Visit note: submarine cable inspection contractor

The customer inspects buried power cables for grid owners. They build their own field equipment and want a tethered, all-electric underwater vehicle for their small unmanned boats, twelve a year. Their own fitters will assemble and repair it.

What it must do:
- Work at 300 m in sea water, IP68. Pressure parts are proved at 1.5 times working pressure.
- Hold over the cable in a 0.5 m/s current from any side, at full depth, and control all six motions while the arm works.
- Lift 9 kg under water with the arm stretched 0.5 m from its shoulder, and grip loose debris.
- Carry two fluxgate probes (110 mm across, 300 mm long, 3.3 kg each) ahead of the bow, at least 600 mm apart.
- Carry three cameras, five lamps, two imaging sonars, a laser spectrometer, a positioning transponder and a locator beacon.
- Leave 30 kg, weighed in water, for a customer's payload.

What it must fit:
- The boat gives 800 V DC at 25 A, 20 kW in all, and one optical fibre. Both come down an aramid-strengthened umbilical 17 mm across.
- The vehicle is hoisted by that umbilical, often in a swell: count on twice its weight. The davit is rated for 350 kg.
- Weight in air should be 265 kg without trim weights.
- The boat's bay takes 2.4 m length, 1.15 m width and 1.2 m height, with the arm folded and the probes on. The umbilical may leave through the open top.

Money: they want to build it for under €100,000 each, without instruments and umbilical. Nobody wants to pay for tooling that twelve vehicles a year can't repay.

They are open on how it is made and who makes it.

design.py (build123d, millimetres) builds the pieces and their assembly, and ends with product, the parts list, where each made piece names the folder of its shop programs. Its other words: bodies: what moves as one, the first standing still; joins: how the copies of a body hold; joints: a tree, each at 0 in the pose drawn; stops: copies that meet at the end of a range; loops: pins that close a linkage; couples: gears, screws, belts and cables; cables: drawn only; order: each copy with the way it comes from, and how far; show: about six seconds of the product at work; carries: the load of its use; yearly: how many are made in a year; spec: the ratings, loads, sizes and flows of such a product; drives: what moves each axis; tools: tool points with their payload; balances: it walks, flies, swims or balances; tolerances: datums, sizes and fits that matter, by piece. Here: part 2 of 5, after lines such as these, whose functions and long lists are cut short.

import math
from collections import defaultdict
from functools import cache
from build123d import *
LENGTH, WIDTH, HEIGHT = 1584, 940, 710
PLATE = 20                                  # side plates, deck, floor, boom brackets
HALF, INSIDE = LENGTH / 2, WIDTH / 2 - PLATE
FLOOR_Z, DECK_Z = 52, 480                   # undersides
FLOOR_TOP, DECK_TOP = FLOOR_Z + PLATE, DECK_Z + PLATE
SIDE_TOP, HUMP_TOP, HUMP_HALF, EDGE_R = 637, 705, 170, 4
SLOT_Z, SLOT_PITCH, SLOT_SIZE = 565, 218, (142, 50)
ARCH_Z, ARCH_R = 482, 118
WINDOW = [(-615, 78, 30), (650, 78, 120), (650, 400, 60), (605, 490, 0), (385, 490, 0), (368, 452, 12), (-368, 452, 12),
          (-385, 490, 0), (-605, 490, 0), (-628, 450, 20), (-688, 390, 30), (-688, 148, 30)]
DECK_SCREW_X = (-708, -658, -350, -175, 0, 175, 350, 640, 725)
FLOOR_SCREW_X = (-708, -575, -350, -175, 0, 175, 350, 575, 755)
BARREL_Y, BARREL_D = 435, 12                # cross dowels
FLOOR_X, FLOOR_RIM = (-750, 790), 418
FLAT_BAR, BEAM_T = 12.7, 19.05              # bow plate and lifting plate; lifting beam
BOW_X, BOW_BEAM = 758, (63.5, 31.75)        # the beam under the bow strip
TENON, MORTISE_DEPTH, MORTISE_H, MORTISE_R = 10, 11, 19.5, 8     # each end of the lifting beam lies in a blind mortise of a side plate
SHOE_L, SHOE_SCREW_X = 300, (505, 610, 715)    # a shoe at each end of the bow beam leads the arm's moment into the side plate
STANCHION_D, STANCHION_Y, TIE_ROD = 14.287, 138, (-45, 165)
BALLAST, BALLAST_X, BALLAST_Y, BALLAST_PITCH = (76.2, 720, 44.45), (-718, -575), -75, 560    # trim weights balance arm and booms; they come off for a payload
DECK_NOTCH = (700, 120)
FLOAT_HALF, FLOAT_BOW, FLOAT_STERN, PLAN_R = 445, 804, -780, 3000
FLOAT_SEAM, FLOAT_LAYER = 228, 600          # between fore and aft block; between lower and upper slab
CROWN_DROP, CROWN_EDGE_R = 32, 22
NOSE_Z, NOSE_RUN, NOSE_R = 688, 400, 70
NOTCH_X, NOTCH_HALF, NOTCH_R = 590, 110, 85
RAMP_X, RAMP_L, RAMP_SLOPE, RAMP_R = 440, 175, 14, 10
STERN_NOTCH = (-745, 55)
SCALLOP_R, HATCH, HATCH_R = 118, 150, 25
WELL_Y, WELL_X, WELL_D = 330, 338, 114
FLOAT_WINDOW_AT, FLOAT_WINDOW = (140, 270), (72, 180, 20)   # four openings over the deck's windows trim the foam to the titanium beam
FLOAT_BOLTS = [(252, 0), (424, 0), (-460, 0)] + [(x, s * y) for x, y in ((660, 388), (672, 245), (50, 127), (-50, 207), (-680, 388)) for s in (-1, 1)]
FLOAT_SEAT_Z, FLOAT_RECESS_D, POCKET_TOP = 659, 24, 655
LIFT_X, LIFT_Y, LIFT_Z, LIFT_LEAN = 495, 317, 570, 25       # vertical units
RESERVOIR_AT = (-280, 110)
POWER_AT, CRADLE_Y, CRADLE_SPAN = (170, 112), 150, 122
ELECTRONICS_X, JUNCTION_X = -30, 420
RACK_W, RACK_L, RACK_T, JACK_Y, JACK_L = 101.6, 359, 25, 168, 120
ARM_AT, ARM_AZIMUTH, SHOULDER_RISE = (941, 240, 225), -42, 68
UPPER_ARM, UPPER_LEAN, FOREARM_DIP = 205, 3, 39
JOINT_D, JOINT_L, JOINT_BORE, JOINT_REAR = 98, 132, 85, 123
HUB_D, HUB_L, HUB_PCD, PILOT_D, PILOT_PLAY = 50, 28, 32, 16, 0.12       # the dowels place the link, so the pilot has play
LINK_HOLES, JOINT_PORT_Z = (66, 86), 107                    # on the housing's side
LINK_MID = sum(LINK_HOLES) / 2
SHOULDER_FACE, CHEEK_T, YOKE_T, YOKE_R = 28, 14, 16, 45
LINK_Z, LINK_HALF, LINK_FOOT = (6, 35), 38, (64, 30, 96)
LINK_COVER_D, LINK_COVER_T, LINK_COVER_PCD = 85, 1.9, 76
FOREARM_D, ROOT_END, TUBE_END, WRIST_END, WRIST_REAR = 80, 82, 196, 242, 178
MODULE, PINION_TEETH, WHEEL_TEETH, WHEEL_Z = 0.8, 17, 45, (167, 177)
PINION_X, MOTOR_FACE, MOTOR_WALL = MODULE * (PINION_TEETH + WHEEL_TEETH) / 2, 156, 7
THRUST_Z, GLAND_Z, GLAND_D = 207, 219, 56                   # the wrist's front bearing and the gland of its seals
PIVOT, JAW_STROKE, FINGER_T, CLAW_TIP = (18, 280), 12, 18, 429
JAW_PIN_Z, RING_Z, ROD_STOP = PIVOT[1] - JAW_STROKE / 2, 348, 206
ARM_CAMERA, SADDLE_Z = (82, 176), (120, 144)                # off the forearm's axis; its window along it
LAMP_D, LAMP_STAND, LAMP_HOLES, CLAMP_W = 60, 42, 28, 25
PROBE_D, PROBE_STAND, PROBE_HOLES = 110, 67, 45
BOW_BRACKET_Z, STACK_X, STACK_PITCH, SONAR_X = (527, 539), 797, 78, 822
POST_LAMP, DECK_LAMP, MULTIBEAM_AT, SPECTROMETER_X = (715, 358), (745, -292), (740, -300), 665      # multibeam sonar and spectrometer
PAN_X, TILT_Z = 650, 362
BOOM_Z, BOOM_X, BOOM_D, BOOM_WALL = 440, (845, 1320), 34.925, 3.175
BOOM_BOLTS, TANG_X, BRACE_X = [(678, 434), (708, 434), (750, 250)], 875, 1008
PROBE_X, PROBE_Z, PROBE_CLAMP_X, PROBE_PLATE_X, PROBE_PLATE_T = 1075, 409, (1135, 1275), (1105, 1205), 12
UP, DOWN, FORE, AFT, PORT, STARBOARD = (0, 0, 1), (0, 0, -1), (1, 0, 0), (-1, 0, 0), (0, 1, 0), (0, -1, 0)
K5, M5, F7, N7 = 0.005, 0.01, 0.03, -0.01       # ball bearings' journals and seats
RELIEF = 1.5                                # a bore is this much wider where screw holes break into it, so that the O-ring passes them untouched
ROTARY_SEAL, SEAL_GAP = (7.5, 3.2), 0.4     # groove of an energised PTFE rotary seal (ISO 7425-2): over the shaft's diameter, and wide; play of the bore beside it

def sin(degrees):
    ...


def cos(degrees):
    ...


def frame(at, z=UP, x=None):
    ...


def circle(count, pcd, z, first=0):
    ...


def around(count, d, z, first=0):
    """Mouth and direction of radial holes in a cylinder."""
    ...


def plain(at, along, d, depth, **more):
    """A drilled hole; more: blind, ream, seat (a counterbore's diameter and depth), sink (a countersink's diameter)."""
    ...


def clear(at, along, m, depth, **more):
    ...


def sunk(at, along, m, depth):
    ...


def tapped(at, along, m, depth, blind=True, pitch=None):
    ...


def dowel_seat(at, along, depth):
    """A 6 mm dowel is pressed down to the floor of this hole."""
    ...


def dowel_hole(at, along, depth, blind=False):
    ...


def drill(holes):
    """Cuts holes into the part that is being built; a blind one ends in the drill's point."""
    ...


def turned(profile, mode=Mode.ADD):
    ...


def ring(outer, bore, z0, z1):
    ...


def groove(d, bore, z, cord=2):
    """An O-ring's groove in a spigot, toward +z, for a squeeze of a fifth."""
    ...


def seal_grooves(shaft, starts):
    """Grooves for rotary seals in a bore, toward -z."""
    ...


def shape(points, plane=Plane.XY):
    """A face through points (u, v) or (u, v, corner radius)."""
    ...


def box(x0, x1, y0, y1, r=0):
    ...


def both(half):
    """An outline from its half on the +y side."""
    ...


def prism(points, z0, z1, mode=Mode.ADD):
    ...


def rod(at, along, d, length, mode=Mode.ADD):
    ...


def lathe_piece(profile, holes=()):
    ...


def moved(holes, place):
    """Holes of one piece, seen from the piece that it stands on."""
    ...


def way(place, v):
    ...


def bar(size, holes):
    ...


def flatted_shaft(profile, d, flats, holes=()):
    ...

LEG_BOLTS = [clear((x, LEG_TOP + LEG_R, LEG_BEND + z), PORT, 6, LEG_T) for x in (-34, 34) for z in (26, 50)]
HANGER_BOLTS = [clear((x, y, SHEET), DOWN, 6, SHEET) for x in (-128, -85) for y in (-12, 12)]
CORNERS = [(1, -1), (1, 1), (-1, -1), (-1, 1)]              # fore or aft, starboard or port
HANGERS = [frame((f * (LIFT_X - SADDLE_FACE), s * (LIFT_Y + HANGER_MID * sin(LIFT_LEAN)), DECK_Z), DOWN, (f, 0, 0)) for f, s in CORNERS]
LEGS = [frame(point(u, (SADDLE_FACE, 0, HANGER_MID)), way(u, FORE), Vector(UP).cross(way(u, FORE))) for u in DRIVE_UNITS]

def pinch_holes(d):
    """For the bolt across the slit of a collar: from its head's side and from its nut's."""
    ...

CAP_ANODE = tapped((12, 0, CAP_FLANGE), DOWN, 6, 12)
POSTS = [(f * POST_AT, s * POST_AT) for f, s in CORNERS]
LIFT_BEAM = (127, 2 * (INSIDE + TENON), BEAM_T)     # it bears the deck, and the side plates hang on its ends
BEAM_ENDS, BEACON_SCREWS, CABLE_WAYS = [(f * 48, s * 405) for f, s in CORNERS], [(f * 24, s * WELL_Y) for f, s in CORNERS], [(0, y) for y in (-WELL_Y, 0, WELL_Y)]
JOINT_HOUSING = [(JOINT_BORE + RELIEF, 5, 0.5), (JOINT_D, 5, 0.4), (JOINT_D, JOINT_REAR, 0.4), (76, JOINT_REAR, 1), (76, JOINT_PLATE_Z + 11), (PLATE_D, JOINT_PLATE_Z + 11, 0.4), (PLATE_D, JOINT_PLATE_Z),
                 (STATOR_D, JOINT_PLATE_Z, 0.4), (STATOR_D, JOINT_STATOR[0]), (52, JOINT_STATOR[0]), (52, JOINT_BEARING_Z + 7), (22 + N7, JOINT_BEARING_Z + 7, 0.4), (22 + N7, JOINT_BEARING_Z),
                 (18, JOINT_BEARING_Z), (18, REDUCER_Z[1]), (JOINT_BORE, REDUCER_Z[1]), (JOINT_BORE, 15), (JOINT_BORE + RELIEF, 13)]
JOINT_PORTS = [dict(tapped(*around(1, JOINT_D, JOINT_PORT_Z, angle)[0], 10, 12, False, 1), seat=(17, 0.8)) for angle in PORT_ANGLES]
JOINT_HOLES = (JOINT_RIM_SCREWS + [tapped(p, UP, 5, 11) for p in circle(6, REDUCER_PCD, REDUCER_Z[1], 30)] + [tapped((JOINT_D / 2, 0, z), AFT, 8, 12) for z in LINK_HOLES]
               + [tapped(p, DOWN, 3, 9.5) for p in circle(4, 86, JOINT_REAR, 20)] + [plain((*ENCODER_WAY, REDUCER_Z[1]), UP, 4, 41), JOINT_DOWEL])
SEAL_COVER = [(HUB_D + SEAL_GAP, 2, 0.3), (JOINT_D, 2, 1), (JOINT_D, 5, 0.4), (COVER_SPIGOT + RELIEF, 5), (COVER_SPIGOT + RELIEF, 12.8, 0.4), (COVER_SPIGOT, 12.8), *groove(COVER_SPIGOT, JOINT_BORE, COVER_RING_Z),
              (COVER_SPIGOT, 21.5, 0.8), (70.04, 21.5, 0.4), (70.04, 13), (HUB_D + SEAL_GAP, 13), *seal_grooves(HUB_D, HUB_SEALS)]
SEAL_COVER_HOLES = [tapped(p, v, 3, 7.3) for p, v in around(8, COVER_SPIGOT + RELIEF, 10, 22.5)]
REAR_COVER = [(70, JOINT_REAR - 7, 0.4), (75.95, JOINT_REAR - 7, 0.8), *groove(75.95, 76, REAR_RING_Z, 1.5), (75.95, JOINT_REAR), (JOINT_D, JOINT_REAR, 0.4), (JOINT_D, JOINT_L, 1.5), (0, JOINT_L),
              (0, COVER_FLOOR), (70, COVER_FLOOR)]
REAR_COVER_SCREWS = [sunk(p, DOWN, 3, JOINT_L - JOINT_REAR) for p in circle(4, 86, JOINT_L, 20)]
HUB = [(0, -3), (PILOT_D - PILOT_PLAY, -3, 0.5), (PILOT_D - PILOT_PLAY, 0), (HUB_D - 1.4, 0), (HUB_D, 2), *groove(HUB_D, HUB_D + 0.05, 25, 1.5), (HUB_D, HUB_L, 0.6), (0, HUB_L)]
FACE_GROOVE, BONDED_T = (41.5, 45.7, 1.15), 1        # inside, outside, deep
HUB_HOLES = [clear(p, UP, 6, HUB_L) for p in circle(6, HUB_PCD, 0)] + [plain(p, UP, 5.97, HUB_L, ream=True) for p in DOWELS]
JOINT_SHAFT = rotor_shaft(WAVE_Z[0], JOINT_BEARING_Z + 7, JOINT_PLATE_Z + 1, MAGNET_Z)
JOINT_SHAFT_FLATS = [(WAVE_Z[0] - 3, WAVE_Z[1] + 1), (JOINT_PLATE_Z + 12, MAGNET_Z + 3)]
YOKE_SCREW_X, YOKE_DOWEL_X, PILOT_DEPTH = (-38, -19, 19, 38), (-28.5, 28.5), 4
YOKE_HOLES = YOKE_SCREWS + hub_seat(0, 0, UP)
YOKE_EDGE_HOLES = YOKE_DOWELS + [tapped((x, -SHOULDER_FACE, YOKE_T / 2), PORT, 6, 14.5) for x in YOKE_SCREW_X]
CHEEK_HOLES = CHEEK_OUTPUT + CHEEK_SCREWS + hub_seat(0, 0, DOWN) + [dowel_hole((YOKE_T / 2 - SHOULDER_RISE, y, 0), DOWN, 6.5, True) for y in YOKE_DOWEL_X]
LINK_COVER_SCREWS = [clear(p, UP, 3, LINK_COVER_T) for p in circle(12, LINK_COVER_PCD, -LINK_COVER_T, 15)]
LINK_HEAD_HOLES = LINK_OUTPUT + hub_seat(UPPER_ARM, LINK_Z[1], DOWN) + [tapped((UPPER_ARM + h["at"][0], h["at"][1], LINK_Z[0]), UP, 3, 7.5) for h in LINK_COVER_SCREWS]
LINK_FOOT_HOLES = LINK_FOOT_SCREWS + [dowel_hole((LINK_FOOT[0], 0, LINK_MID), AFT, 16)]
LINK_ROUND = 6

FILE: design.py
ROOT = [(0, 34), (FOREARM_D, 34, 0.5), (FOREARM_D, ROOT_END, 0.4), (68, ROOT_END, 0.5), (68, 59), (0, 59)]
ROOT_SCREWS = [clear((0, z - LINK_MID, 59), DOWN, 8, 11) for z in LINK_HOLES]
ROOT_RIM_SCREWS = [clear(p, v, 3, 7) for p, v in around(6, FOREARM_D, 75, 30)]
ROOT_DOWEL = dowel_hole((0, 0, 59), DOWN, 11)
TUBE_MOUTH, WRIST_RING_Z, GLAND_RING_Z, GLAND_SCREW_Z, WRIST_SEALS = 74.2, 182, 224.5, 236.5, (224, 228.8)      # the mouth is relieved as far as the screw holes
FOREARM_TUBE = [(0, 68), (67.95, 68, 0.8), (67.95, ROOT_END), (FOREARM_D, ROOT_END, 0.4), (FOREARM_D, TUBE_END, 0.4), (TUBE_MOUTH, TUBE_END, 0.5), (TUBE_MOUTH, 186.5), (73, 184.5), (73, 101), (62, 101), (62, 84), (0, 84)]
TUBE_RIM_SCREWS = [clear(p, v, 3, 4.5) for p, v in around(6, FOREARM_D, 190, 30)]
FOREARM_SOCKET = dict(tapped((0, -FOREARM_D / 2, 93), PORT, 10, 10, False, 1), seat=(17, 1))
FOREARM_HOLES = TUBE_RIM_SCREWS + [tapped(p, v, 3, 7) for p, v in around(6, 67.95, 75, 30)]
WRIST_HOUSING = [(37 + N7, WRIST_REAR, 0.4), (72.95, WRIST_REAR, 0.8), *groove(72.95, 73, WRIST_RING_Z), (72.95, 187), (TUBE_MOUTH - 0.05, 187, 0.4), (TUBE_MOUTH - 0.05, TUBE_END), (FOREARM_D, TUBE_END, 0.4),
                 (FOREARM_D, 202), (70, 226), (70, WRIST_END, 2), (GLAND_D + RELIEF, WRIST_END, 0.5), (GLAND_D + RELIEF, 232), (GLAND_D, 229.5), (GLAND_D, GLAND_Z), (47 + N7, GLAND_Z, 0.4), (47 + N7, THRUST_Z),
                 (41, THRUST_Z), (41, THRUST_Z - 2), (32, THRUST_Z - 2), (32, WRIST_REAR + 7), (37 + N7, WRIST_REAR + 7)]
GLAND = [(41, GLAND_Z), (GLAND_D - 0.05, GLAND_Z, 0.8), *groove(GLAND_D - 0.05, GLAND_D, GLAND_RING_Z), (GLAND_D - 0.05, 232.5), (GLAND_D - 0.05 + RELIEF, 232.5, 0.4), (GLAND_D - 0.05 + RELIEF, WRIST_END, 0.5),
         (30 + SEAL_GAP, WRIST_END, 0.5), *seal_grooves(30, WRIST_SEALS), (30 + SEAL_GAP, GLAND_Z + 1), (41, GLAND_Z + 1)]
GLAND_SCREWS = [clear(p, v, 3, 7) for p, v in around(6, 70, GLAND_SCREW_Z)]
GLAND_HOLES = [tapped(p, v, 3, 7) for p, v in around(6, GLAND_D - 0.05 + RELIEF, GLAND_SCREW_Z)]
# The pinion runs between two bushes, one in the motor plate and one in the housing, which two dowels keep in line; the motor's shaft gives it only torque
PINION_BUSHES = [(10, 12, WHEEL_Z[0] - 9), (8, 10, WRIST_REAR)]         # bore, outside, z; both are 8 long
WRIST_DOWELS = [dowel_seat((-7, s * 27, WRIST_REAR), UP, 8) for s in (-1, 1)]
WRIST_SEATS = WRIST_DOWELS + [plain((PINION_X, 0, WRIST_REAR), UP, PINION_BUSHES[1][1], 8.5, ream=True, blind=True)] + [tapped(p, UP, 4, 9.5) for p in circle(3, 56, WRIST_REAR, 60)]
WRIST_HOLES = GLAND_SCREWS + [tapped(p, v, 3, 10.1) for p, v in around(6, TUBE_MOUTH - 0.05, 190, 30)]
GEAR_FLOOR, JAW_SPIGOT = MOTOR_FACE + MOTOR_WALL, 20
MOTOR_PLATE_SCREWS = [clear(p, UP, 4, WRIST_REAR - MOTOR_FACE) for p in circle(3, 56, MOTOR_FACE, 60)]
JAW_MOTOR_TAPS = [tapped(p, DOWN, 3, MOTOR_WALL, False) for p in circle(2, 34, GEAR_FLOOR, 90)]
WRIST_MOTOR_SCREWS = [clear((PINION_X + x, y, z), DOWN, 2.5, MOTOR_WALL) for x, y, z in circle(4, 17, GEAR_FLOOR, 45)]
DRIVE_TAPS = [tapped((-16, y, MOTOR_FACE), UP, 4, 10.5) for y in (-19.5, 19.5)]
MOTOR_PLATE_HOLES = (JAW_MOTOR_TAPS + WRIST_MOTOR_SCREWS + MOTOR_PLATE_SCREWS + [dowel_hole(h["at"], DOWN, 8.5, True) for h in WRIST_DOWELS]
                     + [plain((0, 0, GEAR_FLOOR), DOWN, JAW_SPIGOT, MOTOR_WALL), plain((PINION_X, 0, GEAR_FLOOR), DOWN, PINION_BUSHES[0][1], MOTOR_WALL, ream=True)])
WRIST_SHAFT = [(19.5, WHEEL_Z[0], 0.4), (MODULE * (WHEEL_TEETH + 2), WHEEL_Z[0]), (MODULE * (WHEEL_TEETH + 2), WHEEL_Z[1]), (28, WHEEL_Z[1]), (28, WRIST_REAR), (25 + M5, WRIST_REAR),
               (25 + M5, GLAND_Z), (24.97, GLAND_Z + 0.2), *groove(24.97, 25, 237, 1.5), (24.97, 256, 0.6), (12, 256), (12, ROD_STOP, 0.6), (19.5, ROD_STOP)]
WRIST_SHAFT_HOLES = [tapped(p, v, 4, 7, False) for p, v in around(4, 24.97, 251, 45)]
PINION_Z, PINION_ENDS, MOTOR_SHAFT = (WHEEL_Z[0] - 0.7, WHEEL_Z[1] + 0.7), (MOTOR_FACE + 2.5, WRIST_REAR + 7.5), (6, 2.5, 171)     # the shaft's diameter, its flat, its end
PINION = [(MOTOR_SHAFT[0], PINION_ENDS[0]), (PINION_BUSHES[0][0] - 0.02, PINION_ENDS[0], 0.4), (PINION_BUSHES[0][0] - 0.02, PINION_Z[0]), *[(MODULE * (PINION_TEETH + 2), z) for z in PINION_Z],
          (PINION_BUSHES[1][0] - 0.02, PINION_Z[1]), (PINION_BUSHES[1][0] - 0.02, PINION_ENDS[1], 0.3), (MOTOR_SHAFT[0], PINION_ENDS[1])]
NUT_LOCK, NUT_FLAT = tapped((9.5, 0, 177), AFT, 3, 3.5, False), 6.3     # a set screw on a flat keeps the ball nut from backing out
NUT_TAP = tapped((0, 0, 170), UP, 14, 16, pitch=1)
PUSH_ROD = [(8.6, 170), (19, 170, 0.4), (19, ROD_STOP - JAW_STROKE, 0.4), (11.95, ROD_STOP - JAW_STROKE), *groove(11.95, 12, 222, 1.5), (11.95, PIVOT[1], 0.6), (0, PIVOT[1]), (0, 208), (8.6, 208)]
TONGUE = (3, 254)                           # half its thickness; where it starts
PUSH_ROD_HOLES = [plain((0, TONGUE[0], JAW_PIN_Z), STARBOARD, 5.97, 2 * TONGUE[0], ream=True), NUT_LOCK]
CLAW_HEAD = [(25, GLAND_Z, 0.5), (28.5, GLAND_Z), (28.5, GLAND_Z + 1), (30, GLAND_Z + 3.5), (30, 244), (66, 244, 1), (66, 257, 1), (56, 257), (56, 292, 1), (12.5, 292), (12.5, 256), (25, 256)]
CLEVIS = (FINGER_T / 2 + 0.2, 19, 260)      # half of the slot and of the flats; their floor
HEAD_SCREWS = [clear(p, v, 4, 21.5) for p, v in around(4, 66, 251, 45)]
HEAD_HOLES = HEAD_SCREWS + [plain((s * PIVOT[0], CLEVIS[1], PIVOT[1]), STARBOARD, 5.97, 2 * CLEVIS[1], ream=True) for s in (-1, 1)] + [plain((0, CLEVIS[1], JAW_PIN_Z), STARBOARD, 7, 2 * CLEVIS[1])]
FINGER_HOLES = [plain((*PIVOT, FINGER_T / 2), DOWN, 8, FINGER_T, ream=True)]
LEVER_ANGLE = 180 + math.degrees(math.atan(JAW_STROKE / 2 / PIVOT[0]))
# The arm's base plate stands on steel sleeves, which pass through the floor to the bow beam
ARM_BASE = (127, 170, BEAM_T)
ARM_BASE_AT, MOUNT_Z = (BOW_X + (ARM_BASE[0] - BOW_BEAM[0]) / 2, ARM_AT[1] + 20, FLOOR_TOP), FLOOR_TOP + BEAM_T
MOUNT_W, MOUNT_FOOT, MOUNT_BACK = 64, 26, ARM_AT[0] - JOINT_D / 2 - 20
MOUNT = [(788, MOUNT_Z), (890, MOUNT_Z, 4), (890, 118, 8), (902, 128), (902, 186), (MOUNT_BACK, 186, 4), (MOUNT_BACK, MOUNT_Z + MOUNT_FOOT, 12), (788, MOUNT_Z + MOUNT_FOOT, 4)]
MOUNT_BOLTS = [clear((x, y, MOUNT_Z + MOUNT_FOOT), DOWN, 8, MOUNT_FOOT) for x in (800, 821, 842) for y in (-21, 0, 21)]
MOUNT_SCREWS = [clear((MOUNT_BACK, 0, ARM_AT[2] - z), FORE, 8, 21) for z in LINK_HOLES]
MOUNT_HOLES = MOUNT_BOLTS + MOUNT_SCREWS + [dowel_hole((MOUNT_BACK, 0, ARM_AT[2] - LINK_MID), FORE, 21)]
ARM_BASE_BOLTS = [clear((BOW_X + x - ARM_BASE_AT[0], y, BEAM_T), DOWN, 8, BEAM_T) for x in (-19, 19) for y in (-66, -22, 22, 66)]
ARM_BASE_HOLES = ARM_BASE_BOLTS + [tapped((h["at"][0] - ARM_BASE_AT[0], h["at"][1] + ARM_AT[1] - ARM_BASE_AT[1], BEAM_T), DOWN, 8, BEAM_T, False) for h in MOUNT_BOLTS]


def make_joint_housing():
    return lathe_piece(JOINT_HOUSING, JOINT_HOLES + JOINT_PORTS)


def make_seal_cover():
    return lathe_piece(SEAL_COVER, SEAL_COVER_HOLES)


def make_rear_cover():
    return lathe_piece(REAR_COVER, REAR_COVER_SCREWS)


def make_output_hub():
    with BuildPart() as p:
        turned(HUB)
        turned(ring(FACE_GROOVE[1], FACE_GROOVE[0], 0, FACE_GROOVE[2]), Mode.SUBTRACT)
        drill(HUB_HOLES)
    return p.part


def make_joint_rotor_shaft():
    return flatted_shaft(JOINT_SHAFT, 8, JOINT_SHAFT_FLATS)


def make_arm_mount():
    with BuildPart() as p:
        extrude(shape(MOUNT, Plane.XZ), MOUNT_W / 2, both=True)
        rod((ARM_AT[0], 0, 0), UP, JOINT_D, ARM_AT[2], Mode.SUBTRACT)
        drill(MOUNT_HOLES)
    return p.part


def make_arm_base():
    return bar(ARM_BASE, ARM_BASE_HOLES)


def make_yoke_foot():
    with BuildPart() as p:
        with BuildSketch():
            Circle(YOKE_R)
            add(shape(box(-YOKE_R, YOKE_R, -SHOULDER_FACE, 0)))
            add(shape(box(-YOKE_R, YOKE_R, -YOKE_R, -SHOULDER_FACE)), mode=Mode.SUBTRACT)
        extrude(amount=YOKE_T)
        rod((0, 0, 0), UP, PILOT_D, PILOT_DEPTH, Mode.SUBTRACT)
        drill(YOKE_HOLES + YOKE_EDGE_HOLES)
    return p.part


def make_yoke_cheek():
    with BuildPart() as p:
        with BuildSketch(Plane.XY.offset(-CHEEK_T)):
            Circle(YOKE_R)
            add(shape(box(-SHOULDER_RISE, 0, -YOKE_R, YOKE_R)))
        extrude(amount=CHEEK_T)
        rod((0, 0, 0), DOWN, PILOT_D, PILOT_DEPTH, Mode.SUBTRACT)
        drill(CHEEK_HOLES)
    return p.part


def link_outline():
    with BuildSketch() as s:
        add(shape(box(0, UPPER_ARM, -LINK_HALF, LINK_HALF)))
        with Locations((UPPER_ARM, 0)):
            Circle(JOINT_D / 2)
        fillet([v for v in s.vertices() if UPPER_ARM / 2 < v.X < UPPER_ARM], 40)
    return s.sketch


def make_upper_arm():
    with BuildPart() as p:
        extrude(Pos(0, 0, LINK_Z[0]) * link_outline(), LINK_Z[1] - LINK_Z[0], dir=UP)
        fillet([e for e in p.edges().group_by(Axis.Z)[0] if e.center().X > 1], LINK_ROUND)
        prism(box(0, LINK_FOOT[0], -LINK_FOOT[1], LINK_FOOT[1], 6), LINK_Z[1], LINK_FOOT[2])
        rod((0, 0, 0), UP, JOINT_D, JOINT_L, Mode.SUBTRACT)
        rod((0, 0, 0), UP, JOINT_D + 6, 15, Mode.SUBTRACT)       # room for the joint's screw heads
        prism(box(-10, 34, -50, 50), 0, JOINT_L, Mode.SUBTRACT)
        prism(box(80, 156, -28, 28, 12), LINK_Z[0] + 8, LINK_Z[1], Mode.SUBTRACT)      # lightening pocket
        rod((UPPER_ARM, 0, LINK_Z[1]), DOWN, PILOT_D, PILOT_DEPTH, Mode.SUBTRACT)
        drill(LINK_HEAD_HOLES + LINK_FOOT_HOLES)
    return p.part


def make_link_cover():
    with BuildPart() as p:
        rod((0, 0, 0), DOWN, LINK_COVER_D, LINK_COVER_T)
        drill(LINK_COVER_SCREWS)
    return p.part


def make_forearm_root():
    with BuildPart() as p:
        turned(ROOT)
        rod((0, -FOREARM_D, 0), PORT, JOINT_D, 2 * FOREARM_D, Mode.SUBTRACT)
        drill(ROOT_SCREWS + ROOT_RIM_SCREWS + [ROOT_DOWEL])
    return p.part


def make_forearm_tube():
    return lathe_piece(FOREARM_TUBE, FOREARM_HOLES + [FOREARM_SOCKET])


def make_wrist_housing():
    return lathe_piece(WRIST_HOUSING, WRIST_HOLES + WRIST_SEATS)


def make_wrist_gland():
    return lathe_piece(GLAND, GLAND_HOLES)


def make_motor_plate():
    with BuildPart() as p:
        rod((0, 0, MOTOR_FACE), UP, 72, WRIST_REAR - MOTOR_FACE)
        with BuildSketch(Plane.XY.offset(GEAR_FLOOR)):
            Circle(21)
            add(shape(box(0, 40, -13, 13)))
        extrude(amount=WRIST_REAR - MOTOR_FACE, mode=Mode.SUBTRACT)
        drill(MOTOR_PLATE_HOLES + DRIVE_TAPS)
    return p.part


def tooth_gaps(teeth, z0, z1, backlash=0.06):
    """Cuts involute teeth of 20 degrees; the first tooth points along +X."""
    pitch = MODULE * teeth / 2
    base, root, tip = pitch * cos(20), pitch - 1.25 * MODULE, pitch + MODULE + 0.2
    involute = lambda r: math.tan(a := math.acos(min(base / r, 1))) - a
    half = lambda r: math.pi / (2 * teeth) + backlash / (2 * pitch) - involute(pitch) + involute(r)
    radii = [max(base, root) + (tip - max(base, root)) * k / 3 for k in range(4)]
    flank = [(r * math.cos(half(r)), r * math.sin(half(r))) for r in [root] * (root < base) + radii]
    with BuildSketch(Plane.XY.offset(z0)) as gaps:
        with PolarLocations(0, teeth, 180 / teeth):
            Polygon(*[(x, -y) for x, y in flank], *reversed(flank), align=None)
    extrude(gaps.sketch, z1 - z0, dir=UP, mode=Mode.SUBTRACT)


def make_wrist_shaft():
    with BuildPart() as p:
        turned(WRIST_SHAFT)
        tooth_gaps(WHEEL_TEETH, *WHEEL_Z)
        drill(WRIST_SHAFT_HOLES)
    return p.part


def make_wrist_pinion():
    with BuildPart() as p:
        turned(PINION)
        tooth_gaps(PINION_TEETH, *PINION_Z)
        prism(box(MOTOR_SHAFT[1] + 0.02, 3.1, -2, 2), PINION_ENDS[0], MOTOR_SHAFT[2])
    return p.part


def make_push_rod():
    with BuildPart() as p:
        turned(PUSH_ROD)
        for s in (-1, 1):
            prism(box(-8, 8, *sorted((s * TONGUE[0], s * 8))), TONGUE[1], PIVOT[1], Mode.SUBTRACT)
        drill(PUSH_ROD_HOLES + [NUT_TAP])
    return p.part


def make_claw_head():
    with BuildPart() as p:
        turned(CLAW_HEAD)
        for y0, y1 in ((-CLEVIS[0], CLEVIS[0]), (CLEVIS[1], 30), (-30, -CLEVIS[1])):
            prism(box(-30, 30, y0, y1), CLEVIS[2], 300, Mode.SUBTRACT)
        drill(HEAD_HOLES)
    return p.part


def make_finger():
    """Lies in XY, with Y along the forearm; its lever is a third as thick, to pass the rod's tongue."""
    x, y = PIVOT
    with BuildPart() as p:
        with BuildSketch(Plane.XY.offset(-FINGER_T / 2)) as s:
            with BuildLine():
                ThreePointArc((x + 6, y), (56, RING_Z), (0, CLAW_TIP))
                Line((0, CLAW_TIP), (0, CLAW_TIP - 11))
                ThreePointArc((0, CLAW_TIP - 11), (45, RING_Z), (x - 4, y + 5))
                Line((x - 4, y + 5), (x + 6, y))
            make_face()
            with Locations(PIVOT):
                Circle(9)
            fillet([v for v in s.vertices() if abs(math.hypot(v.X - x, v.Y - y) - 9) < 0.01], 5)
        extrude(amount=FINGER_T)
        with BuildSketch(Plane.XY.offset(-FINGER_T / 2)):
            with Locations(Location((x, y, 0), (0, 0, LEVER_ANGLE))):
                add(shape([(0, -8), (23, -8, 2), (23, 8, 2), (0, 8)]))
                with Locations((24, 0)):
                    SlotOverall(19, 6.06, mode=Mode.SUBTRACT)
        extrude(amount=FINGER_T / 2 - TONGUE[0] - 0.2)
        drill(FINGER_HOLES)
    return p.part


def band_line(x, off=0):
    """Half the width of a band that is taut round forearm and camera."""
    c = (FOREARM_D - LAMP_D) / 2 / ARM_CAMERA[0]
    return (FOREARM_D / 2 + off - x * c) / math.sqrt(1 - c * c)


def make_camera_saddle():
    with BuildPart() as p:
        prism(both([(x, band_line(x)) for x in (24, 69)]), *SADDLE_Z)
        rod((0, 0, 100), UP, FOREARM_D, 60, Mode.SUBTRACT)
        rod((ARM_CAMERA[0], 0, 100), UP, LAMP_D, 60, Mode.SUBTRACT)
    return p.part


# ================================================================ clamps, bow bracket, booms
def clamp_holes(d, stand, pitch):
    return pinch_holes(d) + [tapped((-stand, y, CLAMP_W / 2), FORE, 6, 17) for y in (-pitch, pitch)]


def clamp(d, stand, pitch):
    outer = d / 2 + 8
    with BuildPart() as p:
        with BuildSketch() as s:
            Circle(outer)
            add(shape([(-stand, -outer, 3), (0, -outer), (0, outer), (-stand, outer, 3)]))
            add(shape(box(0, d / 2 + 23, -13, 13, 3)))
            fillet([v for v in s.vertices() if abs(math.hypot(v.X, v.Y) - outer) < 0.01 and v.X > 1], 4)
            Circle(d / 2, mode=Mode.SUBTRACT)
            add(shape(box(0, d, -3.5, 3.5)), mode=Mode.SUBTRACT)
        extrude(amount=CLAMP_W)
        drill(clamp_holes(d, stand, pitch))
    return p.part


LAMP_CLAMP, PROBE_CLAMP = (LAMP_D, LAMP_STAND, LAMP_HOLES), (PROBE_D, PROBE_STAND, PROBE_HOLES)


def make_lamp_clamp():
    return clamp(*LAMP_CLAMP)


def make_probe_clamp():
    return clamp(*PROBE_CLAMP)


BRACKET_TAPS = [tapped((x, y, DECK_TOP), UP, 8, 17) for x in (615, 680) for y in (-52, 52)]
BRACKET_CLAMP_SCREWS = [sunk((STACK_X, k * STACK_PITCH + y, BOW_BRACKET_Z[1]), DOWN, 6, 12) for k in (-1, 0, 1) for y in (-LAMP_HOLES, LAMP_HOLES)]
SONAR_SCREWS = [sunk((SONAR_X + 32, y, BOW_BRACKET_Z[0]), UP, 6, 12) for y in (-14, 14)]
PAN_BOLTS = [(PAN_X + f * 20, s * 20) for f, s in CORNERS]
BRACKET_HOLES = BRACKET_TAPS + BRACKET_CLAMP_SCREWS + SONAR_SCREWS + [plain((x, y, BOW_BRACKET_Z[1]), DOWN, 15, BOW_BRACKET_Z[1] - DECK_TOP) for x, y in PAN_BOLTS]


def make_bow_bracket():
    reach = STACK_PITCH + LAMP_HOLES + 12
    with BuildPart() as p:
        prism(both([(600, 66, 10), (STACK_X - 14, 66, 12), (STACK_X - 14, reach, 8), (STACK_X + 14, reach, 8), (STACK_X + 14, 44, 12), (SONAR_X + 44, 44, 36)]), *BOW_BRACKET_Z)
        prism(both([(600, 66, 10), (DECK_NOTCH[0] - 5, 66)]), DECK_TOP, BOW_BRACKET_Z[0])
        drill(BRACKET_HOLES)
    return p.part


# Side plates, boom brackets and probe plates lie in their own XY: Y is the height.
BOOM_UNDER, TANG_ROOT = BOOM_Z - BOOM_D / 2, BOOM_X[0] - 3
BOOM_BRACKET = [(664, 310, 10), (720, 310, 20), (720, 215, 10), (HALF, 215, 10), (BRACE_X + 22, BOOM_UNDER - 22, 10), (BRACE_X + 22, BOOM_UNDER), (BRACE_X - 22, BOOM_UNDER),
                (HALF, 258, 12), (HALF, BOOM_UNDER, 10), (TANG_ROOT, BOOM_UNDER), (TANG_ROOT, BOOM_Z - 10, 2.5), (TANG_X + 30, BOOM_Z - 10, 3), (TANG_X + 30, BOOM_Z + 10, 3),
                (TANG_ROOT, BOOM_Z + 10, 2.5), (TANG_ROOT, BOOM_Z + 20, 2), (664, BOOM_Z + 20, 6)]
POST_LAMP_SCREWS = [(POST_LAMP[0] - 8, POST_LAMP[1] + z) for z in (-LAMP_HOLES, LAMP_HOLES)]
BOOM_FACE_HOLES = [clear((x, z, PLATE), DOWN, 8, PLATE) for x, z in BOOM_BOLTS] + [clear((x, z, PLATE), DOWN, 6, PLATE) for x, z in POST_LAMP_SCREWS]
BOOM_EDGE_HOLES = [clear((TANG_X, BOOM_Z + 10, PLATE / 2), STARBOARD, 6, 20), tapped((BRACE_X, BOOM_UNDER, PLATE / 2), STARBOARD, 6, 17)]
BOOM_HOLES = [clear((x, 0, BOOM_D / 2), DOWN, 6, BOOM_D) for x in (TANG_X, BRACE_X)] + [clear((x, BOOM_D / 2, 0), STARBOARD, 6, BOOM_D) for x in PROBE_PLATE_X]
PROBE_PLATE_HOLES = ([clear((x, PROBE_Z + z, PROBE_PLATE_T), DOWN, 6, PROBE_PLATE_T) for x in PROBE_CLAMP_X for z in (-PROBE_HOLES, PROBE_HOLES)]
                     + [clear((x, BOOM_Z, PROBE_PLATE_T), DOWN, 6, PROBE_PLATE_T) for x in PROBE_PLATE_X])


def make_boom_bracket():
    with BuildPart() as p:
        prism(BOOM_BRACKET, 0, PLATE)
        drill(BOOM_FACE_HOLES + BOOM_EDGE_HOLES)
    return p.part


def make_boom():
    with BuildPart() as p:
        rod((BOOM_X[0], 0, 0), FORE, BOOM_D, BOOM_X[1] - BOOM_X[0])
        rod((BOOM_X[0], 0, 0), FORE, BOOM_D - 2 * BOOM_WALL, BOOM_X[1] - BOOM_X[0], Mode.SUBTRACT)
        drill(BOOM_HOLES)
    return p.part


def make_probe_plate():
    with BuildPart() as p:
        prism(box(PROBE_X + 8, BOOM_X[1] - 10, PROBE_Z - 62, PROBE_Z + 72, 8), 0, PROBE_PLATE_T)
        drill(PROBE_PLATE_HOLES)
    return p.part


# ================================================================ frame
FRAME_SCREWS = [(x, DECK_Z + PLATE / 2) for x in DECK_SCREW_X] + [(x, FLOOR_Z + PLATE / 2) for x in FLOOR_SCREW_X]
SHOE_SCREWS = [(x, FLOOR_Z - BOW_BEAM[1] / 2) for x in SHOE_SCREW_X]
SIDE_HOLES = ([clear((x, z, PLATE), DOWN, 6, PLATE) for x, z in FRAME_SCREWS + POST_LAMP_SCREWS] + [clear((x, z, PLATE), DOWN, 8, PLATE) for x, z in BOOM_BOLTS]
              + [plain((x, z, PLATE), DOWN, 8.4, PLATE) for x, z in SHOE_SCREWS])
MORTISE_HALF = LIFT_BEAM[0] / 2 + MORTISE_R
MORTISE = box(-MORTISE_HALF, MORTISE_HALF, DECK_Z - MORTISE_H, DECK_Z, MORTISE_R)


def make_side_plate():
    """The starboard plate; its inner face is z = 0."""
    with BuildPart() as p:
        with BuildSketch() as s:
            add(shape([(-HALF + 50, 0, 25), (HALF - 50, 0, 25), (HALF, 50, 25), (HALF, SIDE_TOP - 65, 25), (HALF - 65, SIDE_TOP, 25),
                       (-HALF + 65, SIDE_TOP, 25), (-HALF, SIDE_TOP - 65, 25), (-HALF, 50, 25)]))
            for x in (-LIFT_X, LIFT_X):
                with BuildLine():
                    hump = ThreePointArc((x + HUMP_HALF, SIDE_TOP), (x, HUMP_TOP), (x - HUMP_HALF, SIDE_TOP))
                    Line(hump @ 1, hump @ 0)
                make_face()
            fillet([v for v in s.vertices() if abs(abs(abs(v.X) - LIFT_X) - HUMP_HALF) < 0.01], 50)
            with BuildSketch(mode=Mode.SUBTRACT) as window:
                add(shape(WINDOW))
                with Locations((-LIFT_X, ARCH_Z), (LIFT_X, ARCH_Z)):
                    Circle(ARCH_R)
                fillet([v for v in window.vertices() if abs(math.hypot(abs(v.X) - LIFT_X, v.Y - ARCH_Z) - ARCH_R) < 0.01 and v.Y < ARCH_Z - 1], 20)
            with Locations(*[(k * SLOT_PITCH, SLOT_Z) for k in (-1, 0, 1)]):
                SlotOverall(*SLOT_SIZE, mode=Mode.SUBTRACT)
        extrude(amount=PLATE)
        fillet(p.edges().filter_by(Axis.Z, reverse=True), EDGE_R)
        prism(MORTISE, 0, MORTISE_DEPTH, Mode.SUBTRACT)
        drill(SIDE_HOLES)
    return p.part


def make_side_plate_left():
    with BuildPart() as p:
        add(make_side_plate())
        mirror(about=Plane.XY.offset(PLATE / 2), mode=Mode.REPLACE)
    return p.part


def barrel_holes(xs, z):
    return [plain((x, s * BARREL_Y, z + PLATE), DOWN, BARREL_D + 0.1, PLATE) for x in xs for s in (-1, 1)]


def edge_holes(xs, z):
    return [clear((x, s * INSIDE, z + PLATE / 2), (0, -s, 0), 6, 27, blind=True) for x in xs for s in (-1, 1)]


def from_deck(places, m):
    return [sunk((p[0], p[1], DECK_TOP), DOWN, m, PLATE) for p in places]


def through(places, d, top):
    return [plain((p[0], p[1], top), DOWN, d, PLATE) for p in places]


def mouths(holes, place):
    return [h["at"] for h in moved(holes, place)]


STANCHIONS = [(BOW_X + 4, s * STANCHION_Y) for s in (-1, 1)]
TIE_RODS = [(TIE_ROD[0], s * TIE_ROD[1]) for s in (-1, 1)]
PAN_SCREWS = from_deck(PAN_BOLTS, 6)
RESERVOIRS = [(RESERVOIR_AT[0], s * RESERVOIR_AT[1]) for s in (-1, 1)]
RESERVOIR_TAPS = [tapped((x, 0, 0), UP, 6, 12, False) for x in (-33, 33)]
RESERVOIR_SCREWS = [(x + h["at"][0], y) for x, y in RESERVOIRS for h in RESERVOIR_TAPS]
DECK_LAMP_SCREWS = from_deck([(DECK_LAMP[0], DECK_LAMP[1] + y) for y in (-LAMP_HOLES, LAMP_HOLES)], 6)
# P-clips of the long leads: the cable's diameter, and the place of the clip's screw, with Z out of the plate and X toward the cable
CLIP_ARM = 16
CLIPS = {**{("drive", f, s): (10, frame((x, s * y, FLOOR_TOP), UP, (0, -s, 0))) for f, s in CORNERS for x, y in [(385, 412) if f > 0 else (-100, 438)]},
         **{(name, s): (d, frame((x, s * y, DECK_Z), DOWN, (dx, s * dy, 0))) for s in (-1, 1) for name, d, x, y, dx, dy in (
             ("aft lift", 10, -130, 392, 0, 1), ("fore lift", 10, 215, 385, 0, 1), ("feed", 10, 290, 150, -1, 0), ("probe", 7, 650, 205, -1, 0), ("probe at the bow", 7, 752, 408, 0, 1),
             ("drive hose", 6, 250, 72, 0, 1), ("lift hose", 6, 130, 104, 0, 1), ("lift hose outboard", 6, 260, 416, 0, 1))},
         "36 V": (10, frame((245, -150, DECK_Z), DOWN, AFT)), "24 V": (10, frame((-108, 152, DECK_Z), DOWN, AFT)), "spectrometer": (7, frame((480, -438, FLOOR_TOP), UP, PORT))}
# The sensors' leads run forward side by side, in two combs under the deck
COMB_X, COMB_WAYS, COMB_PITCH, COMB_EAR, COMB_LEAD = (130, 470), 9, 10, 54, 4.5
COMB_SCREWS = [(x, s * COMB_EAR) for x in COMB_X for s in (-1, 1)]
CLIP_HOLES = {z: [plain(at.position, way(at, DOWN), 3.2, 16, blind=True) for _, at in CLIPS.values() if at.position.Z == z] for z in (FLOOR_TOP, DECK_Z)}
CLIP_HOLES[DECK_Z] += [plain((x, y, DECK_Z), UP, 3.2, 16, blind=True) for x, y in COMB_SCREWS]

DECK_HOLES = (barrel_holes(DECK_SCREW_X, DECK_Z) + PAN_SCREWS + DECK_LAMP_SCREWS + from_deck(STANCHIONS + BEAM_ENDS, 8)
              + [h for at in LEGS for h in from_deck(mouths(LEG_BOLTS, at), 6)] + [h for at in HANGERS for h in from_deck(mouths(HANGER_BOLTS, at), 6)]
              + through(POSTS, 19.5, DECK_TOP) + through([h["at"] for h in BRACKET_TAPS], 9, DECK_TOP) + through(BEACON_SCREWS + RESERVOIR_SCREWS, 6.6, DECK_TOP)
              + through(CABLE_WAYS + [(x, 0) for x in (-680, -560)], 25, DECK_TOP))     # the last two flood the stern pocket
DECK_TAPS = [tapped((x, y, DECK_TOP), DOWN, 8, PLATE, False) for x, y in FLOAT_BOLTS]
DECK_WINDOWS = [box(95, 290, y0, y1, 30) for y0, y1 in ((-370, -170), (170, 370))] + [box(-270, -95, y0, y1, 30) for y0, y1 in ((-370, -170), (170, 370))]


def plan(half):
    """The float's outline from above; the deck follows it."""
    inset = PLAN_R - math.sqrt(PLAN_R ** 2 - half ** 2)
    with BuildSketch() as s:
        with BuildLine():
            bow = ThreePointArc((FLOAT_BOW - inset, -half), (FLOAT_BOW, 0), (FLOAT_BOW - inset, half))
            stern = ThreePointArc((FLOAT_STERN + inset, half), (FLOAT_STERN, 0), (FLOAT_STERN + inset, -half))
            Line(bow @ 1, stern @ 0)
            Line(stern @ 1, bow @ 0)
        make_face()
    return s.sketch


def make_deck():
    centre = LIFT_Y + 20
    with BuildPart() as p:
        with BuildSketch(Plane.XY.offset(DECK_Z)):
            add(plan(INSIDE))
            with Locations(*[(f * LIFT_X, s * (centre + 100)) for f, s in CORNERS]):
                SlotCenterToCenter(200, 2 * SCALLOP_R, rotation=90, mode=Mode.SUBTRACT)
            for window in DECK_WINDOWS + [box(DECK_NOTCH[0], LENGTH, -DECK_NOTCH[1], DECK_NOTCH[1], 20)]:
                add(shape(window), mode=Mode.SUBTRACT)
            with Locations((WELL_X, 0)):
                Circle(WELL_D / 2 - 10, mode=Mode.SUBTRACT)
            with Locations(*RESERVOIRS):
                Circle(22, mode=Mode.SUBTRACT)
        extrude(amount=PLATE)
        drill(DECK_HOLES + DECK_TAPS + CLIP_HOLES[DECK_Z] + edge_holes(DECK_SCREW_X, DECK_Z))
    return p.part


BASE_BOLTS = [(x + p[0], p[1]) for x in (ELECTRONICS_X, JUNCTION_X) for p in circle(4, 110, 0, 45)]
CRADLE_BOLTS = [(POWER_AT[0] + f * CRADLE_SPAN, s * CRADLE_Y) for f, s in CORNERS]
BALLAST_SCREWS = [sunk((x, BALLAST_Y + s * BALLAST_PITCH / 2, FLOOR_TOP), DOWN, 8, PLATE) for x in BALLAST_X for s in (-1, 1)]
BOW_SCREWS = [sunk((BOW_X, y, FLOOR_TOP), DOWN, 8, PLATE) for y in (-360, -240, 360)]
SPECTROMETER_SCREWS = [(SPECTROMETER_X + x, 0) for x in (-38, 38)]
ARM_BOLTS = mouths(ARM_BASE_BOLTS, Pos(*ARM_BASE_AT))
MULTIBEAM_BOLTS = [(BOW_X, MULTIBEAM_AT[1] + y) for y in (-40, 40)]
BOW_PLATE_SCREWS = [sunk((x, y, FLAT_BAR), DOWN, 6, FLAT_BAR) for x in (-18, 18) for y in (-90, 0, 90)]
BOW_PLATE_BOLTS = mouths(BOW_PLATE_SCREWS, Pos(BOW_X, 0, 0))
FLOOR_HOLES = (barrel_holes(FLOOR_SCREW_X, FLOOR_Z) + BALLAST_SCREWS + BOW_SCREWS + through(BASE_BOLTS + CRADLE_BOLTS + STANCHIONS + TIE_RODS, 9, FLOOR_TOP) + through(ARM_BOLTS, 16.5, FLOOR_TOP)
               + through(SPECTROMETER_SCREWS + MULTIBEAM_BOLTS + BOW_PLATE_BOLTS, 6.6, FLOOR_TOP))
FLOOR_WINDOWS = [box(-690, -605, -FLOOR_RIM, FLOOR_RIM, 25),
                 both([(-545, FLOOR_RIM, 25), (25, FLOOR_RIM, 25), (25, 190, 25), (-135, 190, 40)]),
                 both([(70, FLOOR_RIM, 25), (340, FLOOR_RIM, 25), (340, 190, 25), (270, 190, 20)]),
                 *[[(x, s * y, r) for x, y, r in ((430, FLOOR_RIM, 25), (725, FLOOR_RIM, 25), (725, 65, 25), (520, 65, 25), (520, 110, 20), (430, 110, 20))] for s in (-1, 1)]]


def make_floor():
    with BuildPart() as p:
        with BuildSketch(Plane.XY.offset(FLOOR_Z)):
            add(shape(box(*FLOOR_X, -INSIDE, INSIDE, 3)))
            for window in FLOOR_WINDOWS:
                add(shape(window), mode=Mode.SUBTRACT)
            with Locations((SPECTROMETER_X, 0)):
                Circle(23, mode=Mode.SUBTRACT)
            with Locations(*[(x + CAP_ANODE["at"][0], 0) for x in (ELECTRONICS_X, JUNCTION_X)]):
                Circle(28, mode=Mode.SUBTRACT)
        extrude(amount=PLATE)
        drill(FLOOR_HOLES + CLIP_HOLES[FLOOR_TOP] + edge_holes(FLOOR_SCREW_X, FLOOR_Z))
    return p.part


BOW_BAR, SHOE = (BOW_BEAM[0], 2 * (INSIDE - BEAM_T), BOW_BEAM[1]), (BEAM_T, SHOE_L, BOW_BEAM[1])
BOW_ROD_SCREWS = [clear((x - BOW_X, y, 0), UP, 8, BOW_BEAM[1]) for x, y in STANCHIONS]
MULTIBEAM_SCREWS = [clear((0, y, 0), UP, 6, BOW_BEAM[1]) for _, y in MULTIBEAM_BOLTS]
END_SCREW_X, END_DOWEL_X, SHOE_X = (-10, 10), (-25, 25), BOW_X + (BOW_BEAM[0] - SHOE_L) / 2
BOW_DOWELS = [dowel_seat((x, s * BOW_BAR[1] / 2, BOW_BEAM[1] / 2), (0, -s, 0), 8) for s in (-1, 1) for x in END_DOWEL_X]
BOW_BEAM_HOLES = (BOW_ROD_SCREWS + MULTIBEAM_SCREWS + BOW_DOWELS + [tapped((x - BOW_X, y, BOW_BEAM[1]), DOWN, 8, 23) for x, y, *_ in ARM_BOLTS + [h["at"] for h in BOW_SCREWS]]
                  + [tapped((x - BOW_X, y, BOW_BEAM[1]), DOWN, 6, 15) for x, y, _ in BOW_PLATE_BOLTS]
                  + [tapped((x, s * BOW_BAR[1] / 2, BOW_BEAM[1] / 2), (0, -s, 0), 8, 19) for x in END_SCREW_X for s in (-1, 1)])
# A shoe's X points outboard and its Y to the bow
SHOE_END_SCREWS = [sunk((BEAM_T / 2, BOW_X + x - SHOE_X, SHOE[2] / 2), AFT, 8, BEAM_T) for x in END_SCREW_X]
SHOE_HOLES = (SHOE_END_SCREWS + [dowel_hole((BEAM_T / 2, BOW_X + x - SHOE_X, SHOE[2] / 2), AFT, BEAM_T) for x in END_DOWEL_X]
              + [tapped((BEAM_T / 2, x - SHOE_X, SHOE[2] / 2), AFT, 8, BEAM_T, False) for x in SHOE_SCREW_X])
BOW_PLATE = (BOW_BEAM[0], 2 * STANCHION_Y + 36, FLAT_BAR)
BOW_PLATE_HOLES = BOW_PLATE_SCREWS + [clear((x - BOW_X, y, FLAT_BAR), DOWN, 8, FLAT_BAR) for x, y in STANCHIONS]
BALLAST_HOLES = [tapped((0, s * BALLAST_PITCH / 2, BALLAST[2]), DOWN, 8, 18) for s in (-1, 1)]


def make_bow_beam():
    return bar(BOW_BAR, BOW_BEAM_HOLES)


def make_beam_shoe():
    return bar(SHOE, SHOE_HOLES)


def make_bow_plate():
    return bar(BOW_PLATE, BOW_PLATE_HOLES)


def make_ballast_bar():
    return bar(BALLAST, BALLAST_HOLES)


# ================================================================ float: closed-cell foam, two slabs bonded to a block
RAMP = box(-NOTCH_HALF, NOTCH_HALF, 0, 100, RAMP_R)
# Two flooded pockets in the aft block leave the vehicle level and about 1 kg light in sea water; grooves vent them into the hatch
POCKETS = [both([(-228, 385, 25), (-335, 385, 25), (-335, 115, 25), (-425, 115, 25)]), both([(-495, 100, 25), (-655, 100, 25), (-655, 345, 25), (-728, 345, 25)])]
VENTS = [box(-238, -60, -15, 15), box(-505, -415, 40, 70)]


def crown():
    """The float's section across the vehicle, in (y, z)."""
    with BuildSketch() as s:
        with BuildLine():
            top = ThreePointArc((FLOAT_HALF, HEIGHT - CROWN_DROP), (0, HEIGHT), (-FLOAT_HALF, HEIGHT - CROWN_DROP))
            Polyline(top @ 1, (-FLOAT_HALF, DECK_TOP), (FLOAT_HALF, DECK_TOP), top @ 0)
        make_face()
        fillet(s.vertices().group_by(Axis.Y)[-1], CROWN_EDGE_R)
    return s.sketch.faces()[0]


def nose():
    """The section of bow and stern, in (radius, z) about the centre of their arc."""
    return shape([(PLAN_R - 2 * NOSE_RUN, DECK_TOP), (PLAN_R, DECK_TOP), (PLAN_R, NOSE_Z, NOSE_R), (PLAN_R - 2 * NOSE_RUN, 2 * HEIGHT - NOSE_Z)])


def float_plan():
    with BuildSketch() as s:
        add(plan(FLOAT_HALF))
        add(shape(box(NOTCH_X, LENGTH, -NOTCH_HALF, NOTCH_HALF, 12)), mode=Mode.SUBTRACT)
        add(shape(box(-LENGTH, STERN_NOTCH[0], -STERN_NOTCH[1], STERN_NOTCH[1], 12)), mode=Mode.SUBTRACT)
        fillet([v for v in s.vertices() if v.X > FLOAT_BOW - 10], NOTCH_R)
        fillet([v for v in s.vertices() if v.X < FLOAT_STERN + 10], 15)
        RectangleRounded(HATCH, HATCH, HATCH_R, mode=Mode.SUBTRACT)
        with Locations((0, -WELL_Y), (0, WELL_Y), (WELL_X, 0)):
            Circle(WELL_D / 2, mode=Mode.SUBTRACT)
        with Locations(*[(f * FLOAT_WINDOW_AT[0], s * FLOAT_WINDOW_AT[1]) for f, s in CORNERS]):
            RectangleRounded(*FLOAT_WINDOW, mode=Mode.SUBTRACT)
    return s.sketch


def scallop():
    """The channel of a vertical thruster, square to its axis; +Y is outboard."""
    with BuildSketch() as s:
        with Locations((0, 150)):
            SlotCenterToCenter(300, 2 * SCALLOP_R, rotation=90)
    return s.sketch


def scallop_plane(f, s):
    return Plane((f * LIFT_X, s * LIFT_Y, LIFT_Z), x_dir=(s, 0, 0), z_dir=(0, -s * sin(LIFT_LEAN), cos(LIFT_LEAN)))


def float_holes(fore, upper):
    z0, z1 = (FLOAT_LAYER, HEIGHT) if upper else (DECK_TOP, FLOAT_LAYER)
    seat = dict(seat=(FLOAT_RECESS_D, HEIGHT - FLOAT_SEAT_Z)) if upper else {}
    return [clear((x, y, z1), DOWN, 8, z1 - z0, **seat) for x, y in FLOAT_BOLTS if (x > FLOAT_SEAM) == fore]


def float_slab(fore, upper):
    f, (z0, z1) = 1 if fore else -1, (FLOAT_LAYER, HEIGHT) if upper else (DECK_TOP, FLOAT_LAYER)
    with BuildPart() as p:
        extrude(Pos(0, 0, z0) * float_plan(), z1 - z0, dir=UP)
        prism(box(*sorted((FLOAT_SEAM, -f * LENGTH)), -WIDTH, WIDTH), 0, 2 * HEIGHT, Mode.SUBTRACT)
        if upper:
            extrude(Plane.YZ * crown(), LENGTH, both=True, mode=Mode.INTERSECT)
            centre = (FLOAT_BOW if fore else FLOAT_STERN) - f * PLAN_R
            waste = shape(box(PLAN_R - 2 * NOSE_RUN, PLAN_R + 30, FLOAT_LAYER + 10, 2 * HEIGHT)) - nose()
            revolve(Plane((centre, 0, 0), x_dir=(f * cos(15), -f * sin(15), 0), z_dir=(-f * sin(15), -f * cos(15), 0)) * waste, Axis((centre, 0, 0), UP), 30, mode=Mode.SUBTRACT)
        if upper and fore:
            extrude(shape(RAMP, Plane((RAMP_X, 0, HEIGHT), x_dir=PORT, z_dir=(cos(RAMP_SLOPE), 0, -sin(RAMP_SLOPE)))), RAMP_L, mode=Mode.SUBTRACT)
        for s in (-1, 1):
            extrude(scallop_plane(f, s) * scallop(), 300, both=True, mode=Mode.SUBTRACT)
        drill(float_holes(fore, upper))
    return p.part


def make_float_fore_upper():
    return float_slab(True, True)


def make_float_fore_lower():
    return float_slab(True, False)


def pocketed(slab, outlines):
    with BuildPart() as p:
        add(slab)
        for outline in outlines:
            prism(outline, DECK_TOP, POCKET_TOP, Mode.SUBTRACT)
    return p.part


def make_float_aft_upper():
    return pocketed(float_slab(False, True), POCKETS + VENTS)


def make_float_aft_lower():
    return pocketed(float_slab(False, False), POCKETS)


# ================================================================ bought parts
CAP_HEAD = {2.5: 4.5, 3: 5.5, 4: 7, 5: 8.5, 6: 10, 8: 13, 10: 16}
BUTTON_HEAD = {3: 5.7, 4: 7.6, 5: 9.5, 6: 10.5, 8: 14}
KEY = {2.5: 2, 3: 2.5, 4: 3, 5: 4, 6: 5, 8: 6, 10: 8}
WASHERS = {5: (5.3, 1), 6: (6.4, 1.6), 8: (8.4, 1.6), 10: (10.5, 2)}     # bore, thickness
STANDARD = {"Cap": "ISO4762", "Button": "ISO7380", "Countersunk": "ISO10642", "Set": "ISO4026"}
BEARINGS = {"608": (8, 12.5, 13.1, 22, 7), "6002": (15, 20.4, 21, 32, 9), "7005": (25, 32, 32.6, 47, 12), "6805": (25, 28.8, 29.3, 37, 7)}     # bore, over the inner ring, in the outer, outside, width
PLUG_L, SMALL_PLUG_L, STEM, SMALL_STEM, ELBOW_TAIL = 66, 38, 18, 10, (55, 0, 20)
LAMP_L, CAMERA_L, TAIL_L, PROBE_L, SPECTROMETER_H, PAYLOAD_PLUG_L = 85, 88, 35, 300, 150, 75
TAPPING = {2.9: (13, 5.6, 2.4), 4.2: (16, 8, 3.5)}          # length, head's diameter and height
TAB_T, TIE_W, TIE_T, LUG_T, LUG_TAIL, SERRATED_T = 2, 7.6, 1.4, 0.8, (8, 0, 9), 0.5
HOSE_TAIL, OUTLETS, LEAK_PROBE_L = (18, 0, 8), [(f * 10, s * 10, -PLATE - 4) for f, s in CORNERS], 45


def make_screw(kind, m, length):
    head = {"Cap": lambda: [(CAP_HEAD[m], 0), (CAP_HEAD[m], m, 0.1 * m), (0, m)],
            "Button": lambda: [(BUTTON_HEAD[m], 0), (BUTTON_HEAD[m], 0.08 * m), (0.8 * BUTTON_HEAD[m], 0.33 * m), (0.8 * m, 0.55 * m), (0, 0.55 * m)],
            "Countersunk": lambda: [(2.24 * m, 0), (0, 0)], "Set": lambda: [(0, 0)]}[kind]()
    with BuildPart() as p:
        turned([(0, -length), (m, -length, 0.1 * m), (m, -0.62 * m * (kind == "Countersunk")), *head])
        with BuildSketch(Plane.XY.offset(head[-1][1])):
            RegularPolygon(KEY[m] / 2 * (1 if kind == "Cap" else 0.7), 6, major_radius=False)
        extrude(amount=-0.45 * m, mode=Mode.SUBTRACT)
    return p.part


def make_tapping_screw(d):
    length, head, height = TAPPING[d]
    return lathe_piece([(0, -length), (d, 0.8 * d - length), (d, 0), (head, 0), (head, height, 1), (0, height)])


def make_lock_nut(m):
    flats, body, height = {5: (8, 4.7, 6.2), 6: (10, 5.1, 6.9), 8: (13, 6.8, 9.2), 10: (16, 8.5, 11.5)}[m]
    with BuildPart() as p:
        with BuildSketch():
            RegularPolygon(flats / 2, 6, major_radius=False)
            Circle(m / 2, mode=Mode.SUBTRACT)
        extrude(amount=body)
        turned(ring(flats - 1, m, body, height))
    return p.part


def make_washer(m):
    bore, thick = WASHERS[m]
    return lathe_piece(ring(2 * m, bore, 0, thick))


def make_tube_plug():
    return lathe_piece([(0, -3), (22, -3), (22, -14), (BOOM_D - 2 * BOOM_WALL + 0.1, -14, 1), (BOOM_D - 2 * BOOM_WALL + 0.1, 0), (BOOM_D, 0), (BOOM_D, 3, 1), (0, 3)])


def make_pin(d, length):
    return lathe_piece([(0, 0), (d, 0, 0.4), (d, length, 0.4), (0, length)])


def make_finger_bush():
    return lathe_piece(ring(8.06, 6.05, -FINGER_T / 2, FINGER_T / 2))


def make_sleeve(outer, bore, length):
    """Bushes, washers and circlips."""
    return lathe_piece(ring(outer, bore, 0, length))


def make_jack_stud():
    return lathe_piece([(0, -JACK_L), (8, -JACK_L, 0.6), (8, 0), (0, 0)])


def make_toothed_washer():
    return lathe_piece(ring(8, 4.3, 0, LUG_T))


def make_earth_lug():
    with BuildPart() as p:
        prism(box(-4, LUG_TAIL[0] + 3, -4, 4, 3.5), LUG_T, 2 * LUG_T)
        rod((LUG_TAIL[0], 0, LUG_T), UP, 5, LUG_TAIL[2] - LUG_T)
        drill([plain((0, 0, 2 * LUG_T), DOWN, 4.3, LUG_T)])
    return p.part


def make_cable_comb():
    """The leads lie along X."""
    half = COMB_WAYS * COMB_PITCH / 2 + 2
    with BuildPart() as p:
        with BuildSketch(Plane.YZ):
            add(shape(box(-COMB_EAR - 7, COMB_EAR + 7, 0, TAB_T)))
            add(shape(box(-half, half, 0, 11)))
            with Locations((0, COMB_LEAD)):
                with GridLocations(COMB_PITCH, 1, COMB_WAYS, 1):
                    Circle(3.6, mode=Mode.SUBTRACT)
                    Rectangle(6, 10, align=(Align.CENTER, Align.MAX), mode=Mode.SUBTRACT)
        extrude(amount=6, both=True)
        drill([clear((0, s * COMB_EAR, TAB_T), DOWN, 4, TAB_T) for s in (-1, 1)])
    return p.part


def make_p_clip(d):
    """Its screw's hole is on the Z axis; the cable lies along Y."""
    with BuildPart() as p:
        with BuildSketch(Plane.XZ):
            add(shape(box(-7, CLIP_ARM, 0, TAB_T)))
            with Locations((CLIP_ARM, d / 2 + 1)):
                Circle(d / 2 + 1)
                Circle(d / 2 + 0.1, mode=Mode.SUBTRACT)
        extrude(amount=6, both=True)
        drill([clear((0, 0, TAB_T), DOWN, 4, TAB_T)])
    return p.part


def make_cable_tie(bundle, head):
    """Drawn tight round circles (x, y, diameter)."""
    with BuildPart() as p:
        for grow, mode in ((TIE_T, Mode.ADD), (0, Mode.SUBTRACT)):
            with BuildSketch(Plane.XY.offset(-TIE_W / 2)) as loop:
                for x, y, d in bundle:
                    with Locations((x, y)):
                        Circle(d / 2 + grow)
                make_hull()
            extrude(loop.sketch, TIE_W, dir=UP, mode=mode)
        prism(head, -TIE_W / 2, TIE_W / 2)
    return p.part


# The arm's leads are tied to the port stanchion and to the back of the upper arm, and hang in a loop between. The bundles lie in XY.
POST_LEADS, LINK_LEADS = [(x, y) for y in (10.3, 17.5) for x in (-3.6, 3.6)] + [(0, -10.8)], [(-LINK_HALF - 3.6, z) for z in (15, 22.2, 29.4)]
BOOM_LEAD = (0, -BOOM_D / 2 - 3.6)
POST_BUNDLE = [(0, 0, STANCHION_D)] + [(*p, 7.2) for p in POST_LEADS]
LINK_BUNDLE = ([(*p, 7.2) for p in LINK_LEADS] + [(s * (LINK_HALF - LINK_ROUND), LINK_Z[0] + LINK_ROUND, 2 * LINK_ROUND) for s in (-1, 1)]
               + [(s * (LINK_HALF - 0.3), LINK_Z[1] - 0.3, 1) for s in (-1, 1)])


def make_stanchion_tie():
    return make_cable_tie(POST_BUNDLE, box(-3.5, 3.5, 21.5, 26.5, 1))


def make_arm_tie():
    return make_cable_tie(LINK_BUNDLE, box(-LINK_HALF - 12.6, -LINK_HALF - 7.6, 18.5, 26, 1))
